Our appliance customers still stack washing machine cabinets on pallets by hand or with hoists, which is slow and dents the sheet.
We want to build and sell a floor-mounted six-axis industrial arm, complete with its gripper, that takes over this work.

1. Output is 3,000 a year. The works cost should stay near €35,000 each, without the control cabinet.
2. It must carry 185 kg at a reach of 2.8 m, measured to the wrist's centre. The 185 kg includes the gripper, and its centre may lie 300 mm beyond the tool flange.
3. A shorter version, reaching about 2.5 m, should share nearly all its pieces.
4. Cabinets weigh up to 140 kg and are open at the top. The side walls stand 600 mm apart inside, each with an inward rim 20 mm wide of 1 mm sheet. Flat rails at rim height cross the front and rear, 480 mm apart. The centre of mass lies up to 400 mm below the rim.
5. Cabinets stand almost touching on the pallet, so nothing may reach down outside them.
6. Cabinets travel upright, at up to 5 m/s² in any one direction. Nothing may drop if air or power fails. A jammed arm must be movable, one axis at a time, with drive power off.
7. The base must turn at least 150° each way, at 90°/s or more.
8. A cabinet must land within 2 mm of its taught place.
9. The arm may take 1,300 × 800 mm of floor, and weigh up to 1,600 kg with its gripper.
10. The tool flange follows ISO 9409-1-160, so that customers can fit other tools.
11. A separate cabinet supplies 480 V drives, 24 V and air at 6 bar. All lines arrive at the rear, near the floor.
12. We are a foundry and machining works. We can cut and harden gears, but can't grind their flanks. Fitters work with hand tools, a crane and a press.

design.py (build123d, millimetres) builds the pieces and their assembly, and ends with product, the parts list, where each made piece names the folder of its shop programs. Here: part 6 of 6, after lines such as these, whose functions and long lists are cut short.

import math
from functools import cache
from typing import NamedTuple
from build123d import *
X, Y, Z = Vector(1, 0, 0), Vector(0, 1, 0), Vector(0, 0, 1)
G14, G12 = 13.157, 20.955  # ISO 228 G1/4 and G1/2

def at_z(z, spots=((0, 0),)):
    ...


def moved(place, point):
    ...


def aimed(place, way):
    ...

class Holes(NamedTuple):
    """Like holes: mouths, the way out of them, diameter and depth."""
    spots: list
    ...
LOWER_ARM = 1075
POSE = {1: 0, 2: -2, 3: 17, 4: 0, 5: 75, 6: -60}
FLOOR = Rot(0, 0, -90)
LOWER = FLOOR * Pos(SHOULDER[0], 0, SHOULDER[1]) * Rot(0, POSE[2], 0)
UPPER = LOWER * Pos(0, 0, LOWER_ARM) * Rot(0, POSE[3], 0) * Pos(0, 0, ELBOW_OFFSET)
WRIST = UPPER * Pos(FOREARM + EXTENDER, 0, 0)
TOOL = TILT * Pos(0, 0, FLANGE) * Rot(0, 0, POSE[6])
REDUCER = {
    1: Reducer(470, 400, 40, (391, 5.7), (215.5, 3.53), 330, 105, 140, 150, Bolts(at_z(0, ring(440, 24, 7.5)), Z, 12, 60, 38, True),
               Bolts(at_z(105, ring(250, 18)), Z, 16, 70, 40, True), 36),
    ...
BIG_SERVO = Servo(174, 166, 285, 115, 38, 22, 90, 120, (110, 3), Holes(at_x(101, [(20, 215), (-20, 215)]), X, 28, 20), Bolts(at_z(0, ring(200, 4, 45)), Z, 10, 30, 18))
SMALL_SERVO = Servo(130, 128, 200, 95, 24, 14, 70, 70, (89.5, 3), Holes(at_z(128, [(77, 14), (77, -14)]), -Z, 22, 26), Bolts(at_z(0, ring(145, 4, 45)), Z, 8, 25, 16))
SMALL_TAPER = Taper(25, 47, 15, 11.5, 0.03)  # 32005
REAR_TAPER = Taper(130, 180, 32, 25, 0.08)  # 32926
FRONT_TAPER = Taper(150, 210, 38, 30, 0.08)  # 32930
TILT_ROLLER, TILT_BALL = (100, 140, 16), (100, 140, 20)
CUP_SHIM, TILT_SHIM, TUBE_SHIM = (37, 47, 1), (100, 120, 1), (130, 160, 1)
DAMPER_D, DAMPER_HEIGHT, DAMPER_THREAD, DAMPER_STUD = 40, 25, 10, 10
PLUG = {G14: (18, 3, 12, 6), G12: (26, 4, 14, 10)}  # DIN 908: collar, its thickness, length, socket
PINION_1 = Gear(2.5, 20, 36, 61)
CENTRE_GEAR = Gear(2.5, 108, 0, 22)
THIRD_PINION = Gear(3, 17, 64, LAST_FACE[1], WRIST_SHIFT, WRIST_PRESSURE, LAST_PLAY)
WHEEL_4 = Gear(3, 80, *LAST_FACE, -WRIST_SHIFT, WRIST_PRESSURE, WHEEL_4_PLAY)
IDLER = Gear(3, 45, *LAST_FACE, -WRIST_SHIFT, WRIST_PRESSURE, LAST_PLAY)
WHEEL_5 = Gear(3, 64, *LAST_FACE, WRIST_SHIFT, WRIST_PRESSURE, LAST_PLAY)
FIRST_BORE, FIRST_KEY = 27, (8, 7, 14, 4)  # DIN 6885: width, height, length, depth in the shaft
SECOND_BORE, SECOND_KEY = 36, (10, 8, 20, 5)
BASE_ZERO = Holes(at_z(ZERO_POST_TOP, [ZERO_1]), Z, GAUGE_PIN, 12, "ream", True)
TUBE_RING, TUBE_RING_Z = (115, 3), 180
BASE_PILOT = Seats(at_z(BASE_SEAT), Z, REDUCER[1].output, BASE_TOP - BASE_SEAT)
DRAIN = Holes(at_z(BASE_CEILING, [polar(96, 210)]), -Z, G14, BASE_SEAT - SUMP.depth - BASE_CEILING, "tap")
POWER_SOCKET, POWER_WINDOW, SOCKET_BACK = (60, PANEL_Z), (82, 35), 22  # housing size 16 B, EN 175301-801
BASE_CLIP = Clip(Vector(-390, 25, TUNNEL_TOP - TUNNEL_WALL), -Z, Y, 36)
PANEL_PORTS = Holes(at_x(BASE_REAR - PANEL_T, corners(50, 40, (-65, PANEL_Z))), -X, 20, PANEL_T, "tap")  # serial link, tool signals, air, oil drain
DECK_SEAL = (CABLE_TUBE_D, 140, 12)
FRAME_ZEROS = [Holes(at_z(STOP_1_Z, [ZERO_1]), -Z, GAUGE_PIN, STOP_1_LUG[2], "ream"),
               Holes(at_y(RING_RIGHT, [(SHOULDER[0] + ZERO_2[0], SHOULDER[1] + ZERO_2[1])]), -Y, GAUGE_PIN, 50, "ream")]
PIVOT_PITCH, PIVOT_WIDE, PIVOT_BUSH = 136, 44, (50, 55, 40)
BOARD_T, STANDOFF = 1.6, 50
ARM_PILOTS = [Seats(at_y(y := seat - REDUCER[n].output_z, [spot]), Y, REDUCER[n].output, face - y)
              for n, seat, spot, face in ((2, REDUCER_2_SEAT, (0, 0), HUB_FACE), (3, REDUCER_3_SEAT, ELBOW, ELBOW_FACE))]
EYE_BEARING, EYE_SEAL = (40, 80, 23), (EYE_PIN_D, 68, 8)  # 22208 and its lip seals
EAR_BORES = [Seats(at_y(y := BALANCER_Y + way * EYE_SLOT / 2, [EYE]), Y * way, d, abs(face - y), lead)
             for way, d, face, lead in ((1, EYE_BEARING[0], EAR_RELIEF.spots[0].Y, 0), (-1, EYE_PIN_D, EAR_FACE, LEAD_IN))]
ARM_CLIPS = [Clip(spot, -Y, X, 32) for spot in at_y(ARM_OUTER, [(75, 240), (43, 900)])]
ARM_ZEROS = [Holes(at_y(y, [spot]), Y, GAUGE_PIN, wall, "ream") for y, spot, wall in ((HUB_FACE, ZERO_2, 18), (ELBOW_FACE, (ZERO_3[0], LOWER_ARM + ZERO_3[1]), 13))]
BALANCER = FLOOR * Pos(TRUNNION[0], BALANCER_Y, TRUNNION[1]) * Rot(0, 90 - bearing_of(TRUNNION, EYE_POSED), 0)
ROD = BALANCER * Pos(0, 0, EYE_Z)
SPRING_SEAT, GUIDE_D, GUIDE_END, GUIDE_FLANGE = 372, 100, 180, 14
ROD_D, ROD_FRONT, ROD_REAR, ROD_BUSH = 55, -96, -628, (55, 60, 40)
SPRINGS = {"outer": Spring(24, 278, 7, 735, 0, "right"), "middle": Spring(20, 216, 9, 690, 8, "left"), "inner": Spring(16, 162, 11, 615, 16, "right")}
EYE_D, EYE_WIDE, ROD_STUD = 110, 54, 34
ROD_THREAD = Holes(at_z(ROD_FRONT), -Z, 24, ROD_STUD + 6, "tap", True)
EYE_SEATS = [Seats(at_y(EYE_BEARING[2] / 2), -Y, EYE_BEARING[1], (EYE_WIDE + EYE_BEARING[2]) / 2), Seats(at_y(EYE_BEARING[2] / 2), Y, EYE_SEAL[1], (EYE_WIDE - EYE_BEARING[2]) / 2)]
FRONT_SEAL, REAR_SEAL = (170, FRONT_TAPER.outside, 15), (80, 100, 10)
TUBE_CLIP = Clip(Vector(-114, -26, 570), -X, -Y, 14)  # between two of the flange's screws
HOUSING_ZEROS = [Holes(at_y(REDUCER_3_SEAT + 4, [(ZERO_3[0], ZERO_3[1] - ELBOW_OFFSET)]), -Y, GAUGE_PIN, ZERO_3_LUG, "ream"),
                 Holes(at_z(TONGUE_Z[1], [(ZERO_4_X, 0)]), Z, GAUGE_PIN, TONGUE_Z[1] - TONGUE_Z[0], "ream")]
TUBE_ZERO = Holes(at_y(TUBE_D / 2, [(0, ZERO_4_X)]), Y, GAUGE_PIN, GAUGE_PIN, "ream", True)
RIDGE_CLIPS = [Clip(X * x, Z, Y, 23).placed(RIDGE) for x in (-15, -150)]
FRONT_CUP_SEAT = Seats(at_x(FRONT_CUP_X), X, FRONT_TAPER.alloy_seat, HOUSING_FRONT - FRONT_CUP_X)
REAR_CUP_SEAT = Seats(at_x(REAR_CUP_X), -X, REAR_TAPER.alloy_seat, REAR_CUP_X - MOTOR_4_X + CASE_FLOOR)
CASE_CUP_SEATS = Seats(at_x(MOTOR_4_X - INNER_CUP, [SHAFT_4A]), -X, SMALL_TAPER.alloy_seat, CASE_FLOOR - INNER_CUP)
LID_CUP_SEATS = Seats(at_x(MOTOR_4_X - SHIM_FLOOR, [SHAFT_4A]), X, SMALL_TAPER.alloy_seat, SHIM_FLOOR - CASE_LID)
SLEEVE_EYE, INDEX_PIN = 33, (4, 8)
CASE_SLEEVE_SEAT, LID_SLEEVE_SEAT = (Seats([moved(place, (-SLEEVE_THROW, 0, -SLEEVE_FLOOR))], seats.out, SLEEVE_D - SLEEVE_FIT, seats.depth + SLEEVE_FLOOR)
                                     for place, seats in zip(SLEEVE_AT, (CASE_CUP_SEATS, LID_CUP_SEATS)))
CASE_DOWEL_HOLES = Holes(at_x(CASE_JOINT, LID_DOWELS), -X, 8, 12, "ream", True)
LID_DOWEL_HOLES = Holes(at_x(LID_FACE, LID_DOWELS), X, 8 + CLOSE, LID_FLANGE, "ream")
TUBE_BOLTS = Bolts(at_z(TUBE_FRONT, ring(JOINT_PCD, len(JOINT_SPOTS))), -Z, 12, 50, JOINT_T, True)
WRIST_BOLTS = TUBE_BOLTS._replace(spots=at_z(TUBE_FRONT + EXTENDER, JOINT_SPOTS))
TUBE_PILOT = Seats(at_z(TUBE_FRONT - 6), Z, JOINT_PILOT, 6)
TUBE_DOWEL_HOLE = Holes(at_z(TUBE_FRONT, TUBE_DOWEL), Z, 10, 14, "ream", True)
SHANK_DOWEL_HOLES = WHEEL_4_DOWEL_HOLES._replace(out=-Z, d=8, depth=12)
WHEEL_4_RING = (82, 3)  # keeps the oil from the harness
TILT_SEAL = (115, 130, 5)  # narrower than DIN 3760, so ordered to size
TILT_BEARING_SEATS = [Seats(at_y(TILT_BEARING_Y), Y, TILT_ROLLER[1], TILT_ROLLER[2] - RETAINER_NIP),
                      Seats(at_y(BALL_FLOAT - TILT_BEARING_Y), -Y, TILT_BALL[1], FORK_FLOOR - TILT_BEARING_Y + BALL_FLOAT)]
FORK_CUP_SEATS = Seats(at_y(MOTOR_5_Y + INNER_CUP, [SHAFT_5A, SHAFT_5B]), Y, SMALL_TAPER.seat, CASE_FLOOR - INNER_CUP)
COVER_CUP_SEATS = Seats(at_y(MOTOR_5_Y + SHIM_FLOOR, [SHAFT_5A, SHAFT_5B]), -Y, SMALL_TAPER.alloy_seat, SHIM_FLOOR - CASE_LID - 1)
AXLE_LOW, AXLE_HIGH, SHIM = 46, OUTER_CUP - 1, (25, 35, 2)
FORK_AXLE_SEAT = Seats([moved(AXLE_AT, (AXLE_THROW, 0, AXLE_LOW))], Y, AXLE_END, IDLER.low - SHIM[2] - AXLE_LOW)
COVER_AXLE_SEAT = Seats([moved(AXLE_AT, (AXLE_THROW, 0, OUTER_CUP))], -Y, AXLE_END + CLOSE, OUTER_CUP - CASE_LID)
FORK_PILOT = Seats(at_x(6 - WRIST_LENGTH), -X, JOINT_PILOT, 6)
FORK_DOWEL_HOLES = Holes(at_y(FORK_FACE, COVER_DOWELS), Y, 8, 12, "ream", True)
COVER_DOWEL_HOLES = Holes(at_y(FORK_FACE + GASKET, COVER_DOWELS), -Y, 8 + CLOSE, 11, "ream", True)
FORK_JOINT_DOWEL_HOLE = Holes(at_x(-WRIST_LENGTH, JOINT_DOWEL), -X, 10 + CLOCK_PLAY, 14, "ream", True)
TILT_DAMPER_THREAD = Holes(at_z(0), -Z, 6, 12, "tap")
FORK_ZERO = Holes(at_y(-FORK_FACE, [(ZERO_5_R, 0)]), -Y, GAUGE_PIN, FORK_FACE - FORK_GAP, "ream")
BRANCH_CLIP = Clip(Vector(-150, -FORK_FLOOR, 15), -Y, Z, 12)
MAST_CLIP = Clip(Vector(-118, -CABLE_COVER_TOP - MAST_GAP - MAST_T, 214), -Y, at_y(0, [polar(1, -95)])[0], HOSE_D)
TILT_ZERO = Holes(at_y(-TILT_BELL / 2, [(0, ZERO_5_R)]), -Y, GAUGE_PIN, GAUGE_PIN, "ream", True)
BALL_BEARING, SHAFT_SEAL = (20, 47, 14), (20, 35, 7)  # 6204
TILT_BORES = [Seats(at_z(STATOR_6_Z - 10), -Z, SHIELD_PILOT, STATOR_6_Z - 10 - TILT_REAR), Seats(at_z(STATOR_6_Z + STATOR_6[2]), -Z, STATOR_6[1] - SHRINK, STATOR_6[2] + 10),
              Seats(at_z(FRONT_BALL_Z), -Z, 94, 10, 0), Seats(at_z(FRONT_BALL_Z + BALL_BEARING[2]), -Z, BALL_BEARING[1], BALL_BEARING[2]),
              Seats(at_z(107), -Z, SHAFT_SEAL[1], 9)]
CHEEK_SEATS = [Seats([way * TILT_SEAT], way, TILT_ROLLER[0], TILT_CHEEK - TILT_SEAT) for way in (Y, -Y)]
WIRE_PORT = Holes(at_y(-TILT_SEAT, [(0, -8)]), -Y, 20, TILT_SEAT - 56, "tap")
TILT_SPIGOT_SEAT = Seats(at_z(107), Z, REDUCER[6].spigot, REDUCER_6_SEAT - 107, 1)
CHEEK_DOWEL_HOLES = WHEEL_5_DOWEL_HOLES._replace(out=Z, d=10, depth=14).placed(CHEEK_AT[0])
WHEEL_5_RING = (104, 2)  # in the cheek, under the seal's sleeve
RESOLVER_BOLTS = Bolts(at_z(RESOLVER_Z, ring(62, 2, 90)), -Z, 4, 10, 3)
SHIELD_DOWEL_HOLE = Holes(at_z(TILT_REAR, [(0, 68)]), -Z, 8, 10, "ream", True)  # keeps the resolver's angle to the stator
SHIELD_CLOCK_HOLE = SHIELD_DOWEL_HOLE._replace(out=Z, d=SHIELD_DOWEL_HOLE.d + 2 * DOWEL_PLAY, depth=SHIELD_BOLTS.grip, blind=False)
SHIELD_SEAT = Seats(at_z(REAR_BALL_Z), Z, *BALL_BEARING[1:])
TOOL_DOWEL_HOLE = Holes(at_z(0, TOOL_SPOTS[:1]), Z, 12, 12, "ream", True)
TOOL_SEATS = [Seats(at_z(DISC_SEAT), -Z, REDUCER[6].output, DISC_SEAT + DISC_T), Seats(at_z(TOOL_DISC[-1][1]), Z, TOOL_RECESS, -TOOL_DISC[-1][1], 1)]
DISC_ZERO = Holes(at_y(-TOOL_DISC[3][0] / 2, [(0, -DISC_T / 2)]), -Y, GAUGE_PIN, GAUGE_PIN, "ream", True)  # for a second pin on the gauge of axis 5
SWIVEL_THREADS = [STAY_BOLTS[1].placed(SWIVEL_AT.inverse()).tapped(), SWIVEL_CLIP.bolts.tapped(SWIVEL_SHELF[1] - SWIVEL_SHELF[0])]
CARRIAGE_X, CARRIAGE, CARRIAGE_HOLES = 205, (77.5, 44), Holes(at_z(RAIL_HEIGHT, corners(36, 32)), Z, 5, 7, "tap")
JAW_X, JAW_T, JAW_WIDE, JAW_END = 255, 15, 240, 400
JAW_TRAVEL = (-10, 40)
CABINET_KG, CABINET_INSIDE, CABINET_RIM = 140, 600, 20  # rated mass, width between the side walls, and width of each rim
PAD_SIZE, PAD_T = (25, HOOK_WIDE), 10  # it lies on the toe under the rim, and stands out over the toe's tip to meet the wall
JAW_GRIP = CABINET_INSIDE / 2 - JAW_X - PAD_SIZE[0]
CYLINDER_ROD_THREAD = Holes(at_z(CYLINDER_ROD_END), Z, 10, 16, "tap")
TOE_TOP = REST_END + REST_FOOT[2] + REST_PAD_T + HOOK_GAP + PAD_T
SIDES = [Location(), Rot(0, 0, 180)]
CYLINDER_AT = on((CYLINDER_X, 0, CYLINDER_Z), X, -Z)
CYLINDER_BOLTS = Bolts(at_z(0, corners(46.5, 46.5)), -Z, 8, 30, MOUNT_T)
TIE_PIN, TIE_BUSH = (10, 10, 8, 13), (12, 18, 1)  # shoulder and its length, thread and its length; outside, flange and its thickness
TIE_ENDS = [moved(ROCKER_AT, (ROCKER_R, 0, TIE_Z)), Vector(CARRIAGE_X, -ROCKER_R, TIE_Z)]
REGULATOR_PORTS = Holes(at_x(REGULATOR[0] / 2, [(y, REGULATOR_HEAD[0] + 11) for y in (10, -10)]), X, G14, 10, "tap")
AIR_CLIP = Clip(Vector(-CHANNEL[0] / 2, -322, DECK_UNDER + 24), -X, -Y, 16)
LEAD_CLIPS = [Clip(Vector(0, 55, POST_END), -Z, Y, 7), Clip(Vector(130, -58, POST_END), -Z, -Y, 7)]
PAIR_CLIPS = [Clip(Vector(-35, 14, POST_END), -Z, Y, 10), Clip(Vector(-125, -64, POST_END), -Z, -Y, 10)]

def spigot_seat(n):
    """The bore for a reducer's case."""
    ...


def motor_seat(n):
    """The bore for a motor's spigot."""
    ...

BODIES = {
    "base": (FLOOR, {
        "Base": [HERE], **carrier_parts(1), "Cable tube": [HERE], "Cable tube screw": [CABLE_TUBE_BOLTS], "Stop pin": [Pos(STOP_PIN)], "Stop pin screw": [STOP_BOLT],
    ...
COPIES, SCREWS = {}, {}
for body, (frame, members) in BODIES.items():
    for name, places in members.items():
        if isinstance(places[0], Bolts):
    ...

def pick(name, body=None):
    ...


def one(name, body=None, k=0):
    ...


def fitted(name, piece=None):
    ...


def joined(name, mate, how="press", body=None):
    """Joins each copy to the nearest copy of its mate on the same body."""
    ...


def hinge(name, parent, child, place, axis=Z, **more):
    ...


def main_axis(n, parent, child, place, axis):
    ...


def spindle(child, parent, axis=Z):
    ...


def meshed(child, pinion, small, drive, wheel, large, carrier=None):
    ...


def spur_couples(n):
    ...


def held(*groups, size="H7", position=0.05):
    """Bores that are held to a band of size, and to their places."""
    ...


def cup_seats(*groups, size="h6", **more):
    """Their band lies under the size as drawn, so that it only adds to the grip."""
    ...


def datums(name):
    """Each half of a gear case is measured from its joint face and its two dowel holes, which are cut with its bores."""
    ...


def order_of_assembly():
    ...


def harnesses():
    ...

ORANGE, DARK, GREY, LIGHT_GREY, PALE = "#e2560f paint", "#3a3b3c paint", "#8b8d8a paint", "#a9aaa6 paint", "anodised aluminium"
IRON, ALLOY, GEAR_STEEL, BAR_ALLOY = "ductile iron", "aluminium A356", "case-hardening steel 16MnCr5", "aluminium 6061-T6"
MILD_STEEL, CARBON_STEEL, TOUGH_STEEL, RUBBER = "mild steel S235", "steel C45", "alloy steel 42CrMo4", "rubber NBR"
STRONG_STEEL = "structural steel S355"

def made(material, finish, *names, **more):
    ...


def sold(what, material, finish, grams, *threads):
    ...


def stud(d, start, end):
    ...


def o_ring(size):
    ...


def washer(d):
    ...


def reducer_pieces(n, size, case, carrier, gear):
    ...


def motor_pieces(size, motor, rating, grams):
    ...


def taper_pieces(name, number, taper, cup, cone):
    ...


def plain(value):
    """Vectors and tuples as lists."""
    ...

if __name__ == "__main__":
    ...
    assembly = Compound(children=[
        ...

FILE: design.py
        *fitted("Axis 1 output screw"),  # Axis 1 output screw
        *fitted("Cable tube screw"),  # Cable tube screw
        *fitted("Stop pin screw"),  # Stop pin screw
        *fitted("Earth screw"),  # Earth screw
        *fitted("Hatch screw"),  # Hatch screw
        *fitted("Bottom screw"),  # Bottom screw
        *fitted("Panel screw"),  # Panel screw
        *fitted("Socket screw"),  # Socket screw
        *fitted("Base clip screw"),  # Base clip screw
        *fitted("Large clip screw"),  # Large clip screw
        *fitted("Axis 1 case screw"),  # Axis 1 case screw
        *fitted("Axis 2 case screw"),  # Axis 2 case screw
        *fitted("Large motor screw"),  # Large motor screw
        *fitted("Board screw"),  # Board screw
        *fitted("Battery screw"),  # Battery screw
        *fitted("Board cover screw"),  # Board cover screw
        *fitted("Strap screw"),  # Strap screw
        *fitted("Bracket screw"),  # Bracket screw
        *fitted("Pivot screw"),  # Pivot screw
        *fitted("Centre gear screw"),  # Centre gear screw
        *fitted("Axis 2 output screw"),  # Axis 2 output screw
        *fitted("Axis 3 output screw"),  # Axis 3 output screw
        *fitted("Eye pin screw"),  # Eye pin screw
        *fitted("Guide screw"),  # Guide screw
        *fitted("End plate screw"),  # End plate screw
        *fitted("Balancer cap screw"),  # Balancer cap screw
        *fitted("Piston screw"),  # Piston screw
        *fitted("Axis 3 case screw"),  # Axis 3 case screw
        *fitted("Axis 3 motor screw"),  # Axis 3 motor screw
        *fitted("Axis 4 motor screw"),  # Axis 4 motor screw
        *fitted("Small motor screw"),  # Small motor screw
        *fitted("Lid screw"),  # Lid screw
        *fitted("Cable cap screw"),  # Cable cap screw
        *fitted("Ridge clip screw"),  # Ridge clip screw
        *fitted("Axis 4 wheel screw"),  # Axis 4 wheel screw
        *fitted("Extender screw"),  # Extender screw
        *fitted("Wrist screw"),  # Wrist screw
        *fitted("Gear cover screw"),  # Gear cover screw
        *fitted("Cable cover screw"),  # Cable cover screw
        *fitted("Small clip screw"),  # Small clip screw
        *fitted("Mast screw"),  # Mast screw
        *fitted("Tilt damper screw"),  # Tilt damper screw
        *fitted("Hose clip screw"),  # Hose clip screw
        *fitted("Forearm clip screw"),  # Forearm clip screw
        *fitted("Axis 6 case screw"),  # Axis 6 case screw
        *fitted("Axis 5 wheel screw"),  # Axis 5 wheel screw
        *fitted("Retainer screw"),  # Retainer screw
        *fitted("Axle screw"),  # Axle screw
        *fitted("Stay screw"),  # Stay screw
        *fitted("Journal screw"),  # Journal screw
        *fitted("Shield screw"),  # Shield screw
        *fitted("Brake screw"),  # Brake screw
        *fitted("Resolver screw"),  # Resolver screw
        *fitted("Motor cap screw"),  # Motor cap screw
        *fitted("Axis 6 output screw"),  # Axis 6 output screw
        *fitted("Tool screw"),  # Tool screw
        *fitted("Post top screw"),  # Post top screw
        *fitted("Post foot screw"),  # Post foot screw
        *fitted("Beam screw"),  # Beam screw
        *fitted("Rest top screw"),  # Rest top screw
        *fitted("Rest foot screw"),  # Rest foot screw
        *fitted("Rail screw"),  # Rail screw
        *fitted("Mount screw"),  # Mount screw
        *fitted("Cylinder screw"),  # Cylinder screw
        *fitted("Lead clip screw"),  # Lead clip screw
        *fitted("Pair clip screw"),  # Pair clip screw
        *fitted("Valve screw"),  # Valve screw
        *fitted("Box screw"),  # Box screw
        *fitted("Rocker post screw"),  # Rocker post screw
        *fitted("Slide screw"),  # Slide screw
        *fitted("Jaw screw"),  # Jaw screw
        *fitted("Rib screw"),  # Rib screw
        *fitted("Link screw"),  # Link screw
        *fitted("Shoe screw"),  # Shoe screw
        *fitted("Hook screw"),  # Hook screw
        *fitted("Regulator screw"),  # Regulator screw
        *fitted("Air clip screw"),  # Air clip screw
    ])

    air_cylinder = "compact air cylinder 50 x 50, inside thread M10, with double pilot-operated check valve, flow controls and magnetic sensor"
    swivel = "rotary feed-through for ISO 9409-1-160, one air way 10 bar, slip ring 8 x 2 A 60 V, with ball bearings, M12 sockets and hose bracket"
    guide = "profile rail and carriage 20, 180 long, 17.8 kN"
    motor_6, brake_6, resolver_6 = "frameless servo motor 480 V 2 kW, 6.5 Nm and 3.6 A at stall, 4000 rpm at most, with thermistor", "spring-applied brake 24 V 16 W 10 Nm", "frameless resolver size 21"
    product = plain({
        "name": "Six-axis palletizing arm, 185 kg at 2.8 m, with cabinet gripper",
        "yearly": 3000,
        "pieces": {
            **made(IRON, ORANGE, "Base", "Frame", "Balancer housing", "Pivot bracket", "Rod guide", "Extender", "Wrist fork", "Tilt body"),
            **made(IRON, ORANGE, "Lower arm", "Forearm tube", inside=DARK),
            **made(IRON, "cast iron", "Piston"),
            **made(ALLOY, ORANGE, "Arm housing", "Gear case lid", "Cable cap", "Wrist gear cover", "Wrist cable cover", "End shield", "Motor cap", "Balancer cap"),
            **made(IRON, "steel", "Cable tube"),
            **made(GEAR_STEEL, "ground steel", "Centre gear", "Axis 1 pinion", "Motor pinion", "First wheel", "First shaft", "Second wheel", "Second shaft", "Axis 4 wheel",
                   "Idler", "Idler axle", "Axis 5 wheel"),
            **made(TOUGH_STEEL, "ground steel", "Rotor shaft", "Eye pin", "Eye spacer", "Tilt journal", "Seal sleeve", "Eccentric sleeve"),
            **made(TOUGH_STEEL, "chrome", "Piston rod", threads=[stud(ROD_THREAD.d, ROD_FRONT + 5, ROD_FRONT + ROD_STUD)]),
            **made(CARBON_STEEL, ORANGE, "Rod eye", threads=ROD_THREAD.threads),
            **made(CARBON_STEEL, "blackened steel", "Tool disc", "Sector washer", "Centring ring", "Jaw link", "Rocker post"),
            **made(TOUGH_STEEL, "blackened steel", "Stop pin"),
            **made(CARBON_STEEL, "steel", "Preload sleeve", "Eye ring", "Bearing retainer"),
            **made("spring steel", "blackened steel", "Outer spring", "Middle spring", "Inner spring"),
            **made(MILD_STEEL, ORANGE, "Base hatch", "Base bottom", "Connector panel", "Board cover", "Arch strap", "Wrist bracket", "Balancer end plate"),
            **made(STRONG_STEEL, ORANGE, "Shoulder bracket", "Elbow bracket", "Side bracket", "Top bracket"),
            **made(MILD_STEEL, GREY, "Hose mast"), **made(STRONG_STEEL, "blackened steel", "Rocker", "Tie bar"),
            **made(MILD_STEEL, "blackened steel", "Swivel stay"),
            **made(RUBBER, "black rubber", "Gear case gasket", "Wrist gasket", "Balancer gasket", "Bay gasket", "Jaw pad", "Jaw sole", "Rest pad"),
            **made("FR4", "green plastic", "Measurement board", "Brake release board"),
            **made(BAR_ALLOY, DARK, "Adapter plate", "Gripper post", "Gripper deck", "Rest rod"),
            **made(BAR_ALLOY, PALE, "Gripper beam", "Rest foot", "Cylinder mount", "Jaw slide", "Jaw plate", "Jaw hook", "Mast spacer"),
            **made(BAR_ALLOY, LIGHT_GREY, "Jaw rib", "Jaw shoe"),
            **reducer_pieces(1, "500 hollow", 36000, 46000, 2400), **reducer_pieces(2, 550, 25000, 38000, 420),
            **reducer_pieces(3, 410, 15000, 27000, 420), **reducer_pieces(6, 70, 4200, 5600, 45),
            **motor_pieces("Large", BIG_SERVO, "5.5 kW, 30 Nm and 16.7 A at stall, 4100 rpm at most, 24 V brake 48 Nm", (4500, 11500, 6000, 3200, 300)),
            **motor_pieces("Small", SMALL_SERVO, "3 kW, 12 Nm and 7.7 A at stall, 4500 rpm at most, 24 V brake 16 Nm", (1900, 4700, 2000, 1700, 300)),
            "Axis 6 stator": sold(motor_6, "steel", "copper", 2300), "Axis 6 magnet rotor": sold(motor_6, "steel", "ground steel", 900),
            "Axis 6 brake": sold(brake_6, "steel", "blackened steel", 1100, *RESOLVER_BOLTS.tapped().threads), "Axis 6 brake disc": sold(brake_6, "steel", "steel", 150),
            "Axis 6 resolver": sold(resolver_6, "steel", "copper", 170), "Axis 6 resolver rotor": sold(resolver_6, "steel", "steel", 70),
            **taper_pieces("Small", 32005, SMALL_TAPER, 36, 74),
            **{f"{kind} bearing {race} ring": sold(what.format(*size), "bearing steel 100Cr6", "ground steel", 415) for race in ("inner", "outer") for kind, what, size in (
                ("Crossed roller", "crossed roller bearing {} x {} x {}, preloaded, C 31.7 kN, C0 48.6 kN", TILT_ROLLER),
                ("Support", "deep groove ball bearing 61920-2RS, {} x {} x {}, sealed and greased for life", TILT_BALL))},
            **taper_pieces("Rear", 32926, REAR_TAPER, 850, 1550), **taper_pieces("Front", 32930, FRONT_TAPER, 1400, 2550),
            **{f"Ball bearing {race} ring": {"bought": "BEARING 6204"} for race in ("inner", "outer")},
            **{f"Eye bearing {race} ring": sold("spherical roller bearing 22208, 40 x 80 x 23", "bearing steel 100Cr6", "ground steel", 260) for race in ("inner", "outer")},
            **{f"{name} seal": sold("rotary shaft seal {} x {} x {}, type A, nbr".format(*size), "rubber NBR", "black rubber", grams) for name, size, grams in (
                ("Deck", DECK_SEAL, 85), ("Eye", EYE_SEAL, 24), ("Front", FRONT_SEAL, 260), ("Rear", REAR_SEAL, 50), ("Tilt", TILT_SEAL, 40), ("Rotor", SHAFT_SEAL, 10))},
            **{f"{name} bush": sold("PTFE-lined steel plain bush {} x {} x {}".format(*size), "bronze", "bronze", 130) for name, size in (("Pivot", PIVOT_BUSH), ("Rod", ROD_BUSH))},
            "Flanged bush": sold("flanged composite bush 10 x 12 x 9, flange 18", "bronze", "bronze", 3),
            "Shoulder screw": sold("shoulder screw 10 x 10, M8, ISO 7379, 12.9", "alloy steel", "blackened steel", 21, stud(TIE_PIN[2], 0, -TIE_PIN[3])),
            "Shoulder washer": washer(TIE_PIN[2]), "Extender washer": washer(TUBE_BOLTS.d), "Wrist washer": washer(WRIST_BOLTS.d),
            **{f"{name} key": sold("parallel key DIN 6885 A {} x {} x {}".format(*key), "steel C45", "steel", grams)
               for name, key, grams in (("First", FIRST_KEY, 5), ("Second", SECOND_KEY, 11))},
            **{name: sold(f"magnetic screw plug DIN908 {size} with bonded seal", "steel", "zinc steel", grams, stud(d, 0, -PLUG[d][2]))
               for name, size, d, grams in (("Oil plug", "G1/4", G14, 16), ("Large oil plug", "G1/2", G12, 48))},
            **{f"{name} clip": sold(f"P-clip {clip.d} mm, rubber-lined steel, M6", "steel", "blackened steel", clip.d)
               for name, clip in (("Base", BASE_CLIP), ("Large", ARM_CLIPS[0]), ("Ridge", RIDGE_CLIPS[0]), ("Small", BRANCH_CLIP), ("Hose", MAST_CLIP),
                                  ("Forearm", TUBE_CLIP), ("Lead", LEAD_CLIPS[0]), ("Pair", PAIR_CLIPS[0]), ("Air", AIR_CLIP))},
            "Cable gland": sold("cable gland M20 x 1.5 with an insert for four cables", "brass", "nickel", 45, stud(WIRE_PORT.d, 0, -8)),
            **{name: sold("shim ring DIN 988 {} x {} x {}".format(*size), "steel", "steel", grams)
               for name, size, grams in (("Shim", SHIM, 7), ("Cup shim", CUP_SHIM, 5), ("Tilt shim", TILT_SHIM, 27), ("Tube shim", TUBE_SHIM, 53))},
            "Disc spring": {**sold("ball bearing disc spring 46.5 x 30.5 x 0.6", "spring steel", "blackened steel", 5), "flexible": True},
            "Cable tube O-ring": o_ring(TUBE_RING), "Axis 4 O-ring": o_ring(WHEEL_4_RING), "Axis 5 O-ring": o_ring(WHEEL_5_RING),
            "Cover dowel": {"bought": "ISO2338 8x24"}, "Wheel dowel": {"bought": "ISO2338 8x20"}, "Joint dowel": {"bought": "ISO2338 10x24"}, "Tool dowel": {"bought": "ISO2338 12x24"},
            "Shield dowel": {"bought": "ISO2338 8x20"}, "Index pin": {"bought": "ISO2338 {}x{}".format(*INDEX_PIN)},
            "Diamond pin": sold("diamond locating pin 8 x 24, hardened and ground, press shank r6", "steel", "ground steel", 8),
            "Damper": sold("polyurethane stop buffer 40 x 25, 90 Shore A, on a steel plate with stud M10 x 10", "TPU", "black rubber", 65, stud(DAMPER_THREAD, 0, -DAMPER_STUD)),
            "Tilt damper": sold("polyurethane stop block 40 x 20 x 15, 95 Shore A, with insert M6", "TPU", "black rubber", 18, *TILT_DAMPER_THREAD.threads),
            "Button boot": sold("sealing boot for a push button, IP67, for a 14 mm hole in a 3 mm panel", "silicone", "black rubber", 1),
            "Bay grommet": sold("split multi-cable grommet for a 44 mm hole", "rubber NBR", "black rubber", 25),
            "Drain elbow": sold("swivel push-in elbow G1/4 for 12 mm hose", "brass", "nickel", 75, stud(DRAIN.d, 0, -10)),
            "Drain coupling": sold("self-sealing bulkhead drain coupling for 12 mm hose", "brass", "nickel", 70, stud(PANEL_PORTS.d, 0, -SOCKET_BACK)),
            "Standoff": sold("hexagon standoff M3 x 50, male and female", "brass", "brass", 10, stud(3, 0, -6), *Holes(at_z(STANDOFF), Z, 3, 6, "tap").threads),
            "Battery": sold("lithium battery pack 3.6 V 7.2 Ah, not rechargeable, with fuse and lead", "plastic", "grey plastic", 70),
            "Power socket": sold("heavy-duty modular bulkhead socket 32 poles and earth, 690 V, 12 of 40 A and 20 of 16 A, with screen clamp", "aluminium", GREY, 260),
            "Signal socket": sold("M23 panel socket 12 poles", "brass", "nickel", 70, stud(PANEL_PORTS.d, 0, -SOCKET_BACK)),
            "Air inlet": sold("bulkhead push-in fitting for 8 mm hose", "brass", "nickel", 70, stud(PANEL_PORTS.d, 0, -SOCKET_BACK)),
            "Tool socket": sold("M12 cable socket 8 poles", "brass", "nickel", 25),
            "Hose union": sold("straight push-in union for 8 mm hose", "brass", "nickel", 22),
            "Swivel hub": sold(swivel, "aluminium", "aluminium", 2700),
            "Swivel housing": sold(swivel, "aluminium", DARK, 1500, *(thread for holes in SWIVEL_THREADS for thread in holes.threads)),
            "Rail": sold(guide, "steel", "ground steel", 400), "Carriage": sold(guide, "steel", "ground steel", 300, *CARRIAGE_HOLES.threads),
            "Cylinder body": sold(air_cylinder, "aluminium", "aluminium", 695, *CYLINDER_BOLTS.tapped().threads),
            "Cylinder rod": sold(air_cylinder, "stainless steel", "stainless steel", 133, *CYLINDER_ROD_THREAD.threads),
            "Cylinder sensor": sold(air_cylinder, "plastic", "black plastic", 2), "Lock valve": sold(air_cylinder, "aluminium", "aluminium", 80),
            "Valve terminal": sold("valve terminal with two 5/2 double solenoid valves 24 V 2 W, 10 bar, with silencer", "aluminium", "#242424 plastic", 1500),
            "Junction box": sold("junction box IP65 with terminals and three M12 sockets, 24 V", "aluminium", "#5c5e5c paint", 1400),
            "Pressure regulator": sold("pressure regulator G1/4, 0.5 to 10 bar, with filter, gauge, locking knob and foot", "aluminium", "#242424 plastic", 330, *REGULATOR_PORTS.threads),
            "Air elbow": sold("swivel push-in elbow G1/4 for 8 mm hose", "brass", "nickel", 35, stud(G14, 0, -8)),
            # Screws are of class 12.9. They, the rod eye and the jaw links go in with thread lock, which no join names
            **{name: {"bought": f"ISO4762 M{bolts.d}x{bolts.length}", "finish": "blackened steel"} for name, bolts in SCREWS.items()},
        },
        "bodies": {body: [copy.name for name in members for copy in pick(name, body)] for body, (_, members) in BODIES.items()},
        "joins": [
            *(join for name, mate in (
                ("Deck seal", "Frame"), ("Pivot bush", "Pivot bracket"), ("Rod bush", "Rod guide"), ("Eye ring", "Rod eye"),
                ("Axis 1 pinion", "Large motor rotor"), ("Axis 2 input gear", "Large motor rotor"), ("Axis 3 input gear", "Large motor rotor"),
                ("Motor pinion", "Small motor rotor"), ("First wheel", "First shaft"), ("Second wheel", "Second shaft"), ("Small cone", "First shaft"),
                ("Small cone", "Second shaft"), ("Small cone", "Idler axle"), ("Small cup", "Idler"), ("Flanged bush", "Rocker"), ("Flanged bush", "Tie bar"), ("Front cup", "Arm housing"),
                ("Rear cup", "Arm housing"), ("Front seal", "Arm housing"), ("Rear seal", "Gear case lid"), ("Front cone", "Forearm tube"), ("Cover dowel", "Arm housing"),
                ("Cover dowel", "Wrist fork"), ("Diamond pin", "Arm housing"), ("Diamond pin", "Wrist fork"),
                ("Wheel dowel", "Forearm tube"), ("Joint dowel", "Tilt body"), ("Support bearing inner ring", "Tilt journal"),
                ("Tilt seal", "Wrist fork"), ("Rotor seal", "Tilt body"), ("Axis 6 stator", "Tilt body"), ("Axis 6 magnet rotor", "Rotor shaft"),
                ("Ball bearing inner ring", "Rotor shaft"), ("Axis 6 input gear", "Rotor shaft"), ("Axis 6 brake disc", "Rotor shaft"),
                ("Axis 6 resolver rotor", "Rotor shaft"), ("Shield dowel", "Tilt body"), ("Bay grommet", "Frame")) for join in joined(name, mate)),
            *([cup.name, seat, "press"] for body, seats in (("arm housing", ("Arm housing-1", "Eccentric sleeve-1", "Gear case lid-1", "Eccentric sleeve-2")),
                                                            ("forearm", ("Wrist fork-1", "Wrist fork-1", "Wrist gear cover-1", "Wrist gear cover-1")))
              for cup, seat in zip(pick("Small cup", body), seats)),
            *([one(name, k=k), seat, "press"] for name in ("Eccentric sleeve", "Index pin") for k, seat in enumerate(("Arm housing-1", "Gear case lid-1"))),
            ["Joint dowel-1", "Forearm tube-1", "press"], ["Joint dowel-2", "Extender-1", "press"], ["Idler axle-1", "Wrist fork-1", "glue"],
            ["Tool dowel-1", "Tool disc-1", "press"], ["Tool dowel-2", "Swivel hub-1", "press"], ["Eye seal-1", "Rod eye-1", "press"], ["Eye seal-2", "Eye ring-1", "press"],
            *joined("Jaw pad", "Jaw hook", "glue"), *joined("Jaw sole", "Jaw shoe", "glue"),
            *([pad.name, foot.name, "glue"] for pad, foot in zip(pick("Rest pad"), pick("Rest foot"))), *joined("Button boot", "Board cover", "snap"),
            *joined("Tool socket", "Forearm clip", "clamp"), *joined("Hose union", "Forearm clip", "clamp"),
        ],
        # The ranges are the arm's own. As for any wide tool, the cabinet's tool zone keeps the gripper off the forearm and the hose mast; it is no part of the product.
        "joints": [
            main_axis(1, "base", "frame", FLOOR, Z), main_axis(2, "frame", "lower arm", LOWER, Y), main_axis(3, "lower arm", "arm housing", LOWER * Pos(0, 0, LOWER_ARM), Y),
            main_axis(4, "arm housing", "forearm", UPPER, X), main_axis(5, "forearm", "tilt", WRIST, Y), main_axis(6, "tilt", "tool", TOOL, Z),
            spindle("centre gear", "frame"), spindle("rotor 1", "frame", -Z), spindle("rotor 2", "frame"), spindle("rotor 3", "arm housing"),
            *(spindle(f"{name} 4", "arm housing", -Z) for name in ("second shaft", "first shaft", "rotor")),
            spindle("idler", "forearm"), *(spindle(f"{name} 5", "forearm") for name in ("second shaft", "first shaft", "rotor")), spindle("rotor 6", "tilt"),
            hinge("balancer swing", "frame", "balancer", BALANCER, Y),
            hinge("balancer stroke", "balancer", "balancer rod", ROD, type="slide", range=[-0.5, 228]),
            *(hinge(jaw, "tool", jaw, BODIES[jaw][0] * CYLINDER_AT, type="slide", range=JAW_TRAVEL) for jaw in ("front jaw", "rear jaw")),
            spindle("rocker", "tool"), spindle("front tie", "rocker"), spindle("rear tie", "rocker"),
        ],
        "loops": [{"between": ["balancer rod", "lower arm"], "at": ROD.position, "axis": aimed(ROD, Y)},
                  *({"between": [f"{name} tie", f"{name} jaw"], "at": moved(TOOL * turn, TIE_ENDS[1]), "axis": aimed(TOOL, Z)} for name, turn in zip(("front", "rear"), SIDES))],
        "couples": [
            {"follows": "centre gear", "drive": "axis 1", "ratio": -REDUCER[1].ratio, "between": ["Axis 1 input hub-1", "Axis 1 reducer carrier-1"], "unit": True},
            meshed("rotor 1", "Axis 1 pinion", PINION_1, "centre gear", "Centre gear", CENTRE_GEAR),
            *({"follows": f"rotor {n}", "drive": f"axis {n}", "ratio": way * REDUCER[n].ratio, "between": [f"Axis {n} input gear-1", f"Axis {n} reducer carrier-1"], "unit": True}
              for n, way in ((2, 1), (3, -1), (6, 1))),
            meshed("second shaft 4", "Second shaft", THIRD_PINION, "axis 4", "Axis 4 wheel", WHEEL_4, "forearm"), *spur_couples(4),
            meshed("idler", "Idler", IDLER, "axis 5", "Axis 5 wheel", WHEEL_5, "tilt"), meshed("second shaft 5", "Second shaft", THIRD_PINION, "idler", "Idler", IDLER), *spur_couples(5),
        ],

        "springs": [{"copy": f"{name.title()} spring-1", "from": ["balancer", moved(BALANCER, Z * SPRING_SEAT)], "to": ["balancer rod", moved(ROD, Z * (ROD_REAR + spring.step))]}
                    for name, spring in SPRINGS.items()],
        # The rated torque is what a drive holds without end, and the speed its top speed; the motor's power allows both together only for seconds.
        # With the full load at full reach, axis 3 takes 1.3 times its reducer's rated torque and two thirds of its peak; motor 3 then draws 13.7 of its 16.7 A.
        # The gear cases are filled with oil through their plugs; the oil is no piece
        "drives": [
            *({"joint": f"axis {n}", "by": by, "rated": rated, "peak": 2 * rated, "speed": speed, "brake": True} for n, by, rated, speed in (
                (1, ["Large motor stator-1", "Large motor rotor-1"], 4900, 100), (2, ["Large motor stator-2", "Large motor rotor-2"], 5400, 90),
                (3, ["Large motor stator-3", "Large motor rotor-3"], 4000, 90), (4, ["Small motor stator-1", "Small motor rotor-1"], 1320, 170),
                (5, ["Small motor stator-2", "Small motor rotor-2"], 1320, 120), (6, ["Axis 6 stator-1", "Axis 6 magnet rotor-1"], 650, 190))),
            # The rocker makes the two jaws one axis. The rear cylinder is switched with the front one, and gives its own jaw the same force.
            {"joint": "front jaw", "by": ["Cylinder body-1", "Cylinder rod-1"], "rated": 1050, "peak": 1170, "speed": 150},
        ],
        "tools": [{"on": "Tool disc-1", "at": TOOL.position, "payload_kg": 185}],  # the gripper's 45 kg and the rated cabinet make up the 185 kg, and the gripper is listed beside them
        # All rails come from the control cabinet, which holds the six servo drivers and the stop chain: its stop buttons open two contactors
        # in series, which cut the drivers and RELEASE, so that all brakes close. Each rail has its fuse there, and the battery has its own.
        # +24V_BRAKE stays live for release by hand, and reaches a brake only through two relay contacts in series.
        #   U, V, W 1 to 3   480 V, 16.7 A (34 A peak)  power socket > 4 x 6 screened > motors 1 and 2; 4 x 4 > motor 3
        #   U, V, W 4 to 6   480 V, 7.7 A (16 A peak)   power socket > 4 x 1.5 screened > motors 4 and 5; 4 x 0.75 > axis 5 harness > motor 6, of 3.6 A
        #   PE                                          power socket > 2.5 > base, and one core and the screen of each motor cable > its housing
        #   +24V_BRAKE and RELEASE   24 V, 4 A          power socket > 4 cores of 0.75 > brake release board > 2 x 0.5 > brakes 1 to 6
        #   MONITOR   24 V, 5 mA                        a break contact of each relay on that board > power socket > stop chain, which it opens if one of them sticks
        #   +24V   24 V, 0.2 A                          signal socket 1 > 4 x 0.14 > measurement board > screened pairs > resolvers and thermistors 1 to 6
        #   VBAT   3.6 V                                battery > measurement board, which goes on pulsing the resolvers and counting their turns
        #   +24V_TOOL   24 V, 0.4 A                     signal socket 2 > 8 x 0.25 > swivel > junction boxes > valves and both jaw sensors
        #   air   6 bar                                 air inlet > hose 8 x 6 > swivel > regulator > valve terminal > hoses 6 x 4 > lock valves > cylinders
        "harnesses": harnesses(),
        # A press holds the balancer's springs down until its eye is on, and again while the eye is pinned; the steps don't name it
        "order": order_of_assembly(),
        "show": [
            {"move": {"axis 2": 22, "axis 3": 8, "axis 5": -30, "front jaw": JAW_TRAVEL[0]}, "seconds": 1.2},
            {"move": {"front jaw": JAW_GRIP}, "seconds": 0.4},
            {"move": {"axis 2": -8, "axis 3": -7, "axis 5": 15}, "seconds": 1},
            {"move": {"axis 1": 45, "axis 4": 25, "axis 6": 45}, "seconds": 0.8},
            {"move": {"axis 1": 90, "axis 2": 38, "axis 3": -8, "axis 4": 0, "axis 5": -30, "axis 6": 90}, "seconds": 1.2},
            {"move": {"front jaw": JAW_TRAVEL[0]}, "seconds": 0.4},
            {"move": {**{f"axis {n}": 0 for n in POSE}, "front jaw": 0}, "seconds": 1.5},
        ],
        "tolerances": {name: {"general": "ISO 2768-mK", **datums(name), "features": features} for name, features in {
            "Base": held(BASE_PILOT, BASE_ZERO, position=0.1), "Frame": held(spigot_seat(1), spigot_seat(2), motor_seat(1), motor_seat(2), *FRAME_ZEROS, position=0.12),
            "Lower arm": held(*ARM_PILOTS, *ARM_ZEROS, *EAR_BORES, position=0.15), "Rod eye": held(EYE_SEATS[0], position=0.1),
            "Arm housing": cup_seats(FRONT_CUP_SEAT, REAR_CUP_SEAT, size="h7", position=0.08) + cup_seats(CASE_CUP_SEATS, CASE_SLEEVE_SEAT, size=[-0.03, 0], position=0.09) + held(CASE_DOWEL_HOLES, position=0.07)
                           + held(spigot_seat(3), motor_seat(3), motor_seat(4), *HOUSING_ZEROS, position=0.1),
            "Gear case lid": cup_seats(LID_CUP_SEATS, LID_SLEEVE_SEAT) + held(LID_DOWEL_HOLES),
            "Forearm tube": held(TUBE_PILOT, TUBE_DOWEL_HOLE, SHANK_DOWEL_HOLES, TUBE_ZERO, position=0.12),
            "Wrist fork": cup_seats(FORK_CUP_SEATS) + held(FORK_AXLE_SEAT, FORK_DOWEL_HOLES) + held(*TILT_BEARING_SEATS, position=0.08)
                          + held(FORK_PILOT, FORK_JOINT_DOWEL_HOLE, motor_seat(5), FORK_ZERO, position=0.1),
            "Wrist gear cover": cup_seats(COVER_CUP_SEATS) + held(COVER_AXLE_SEAT, COVER_DOWEL_HOLES),
            "Tilt body": held(*TILT_BORES[:2], TILT_BORES[3], TILT_SPIGOT_SEAT, CHEEK_DOWEL_HOLES, SHIELD_DOWEL_HOLE, TILT_ZERO, position=0.06) + held(*CHEEK_SEATS, size="H6"),
            "End shield": held(SHIELD_SEAT) + held(SHIELD_CLOCK_HOLE, position=0.08), "Tool disc": held(*TOOL_SEATS, TOOL_DOWEL_HOLE) + held(DISC_ZERO, position=0.1),
        }.items()},
        "stands": False,
        "mounted": ["Base-1"],
        "spec": {"grams": 1405000, "volts": 480, "watts": 2700, "mates": [["Tool disc-1", "PCD 160"]],
                 # each hook's half of the rated cabinet, lifted at 5 m/s2
                 "loads": [{"on": hook.name, "newtons": round(CABINET_KG / 2 * (9.81 + 5)), "way": aimed(TOOL, Z), "at": moved(TOOL * turn, (JAW_X + PAD_SIZE[0] - CABINET_RIM / 2, 0, TOE_TOP))}
                           for hook, turn in zip(pick("Jaw hook"), SIDES)]},
    })
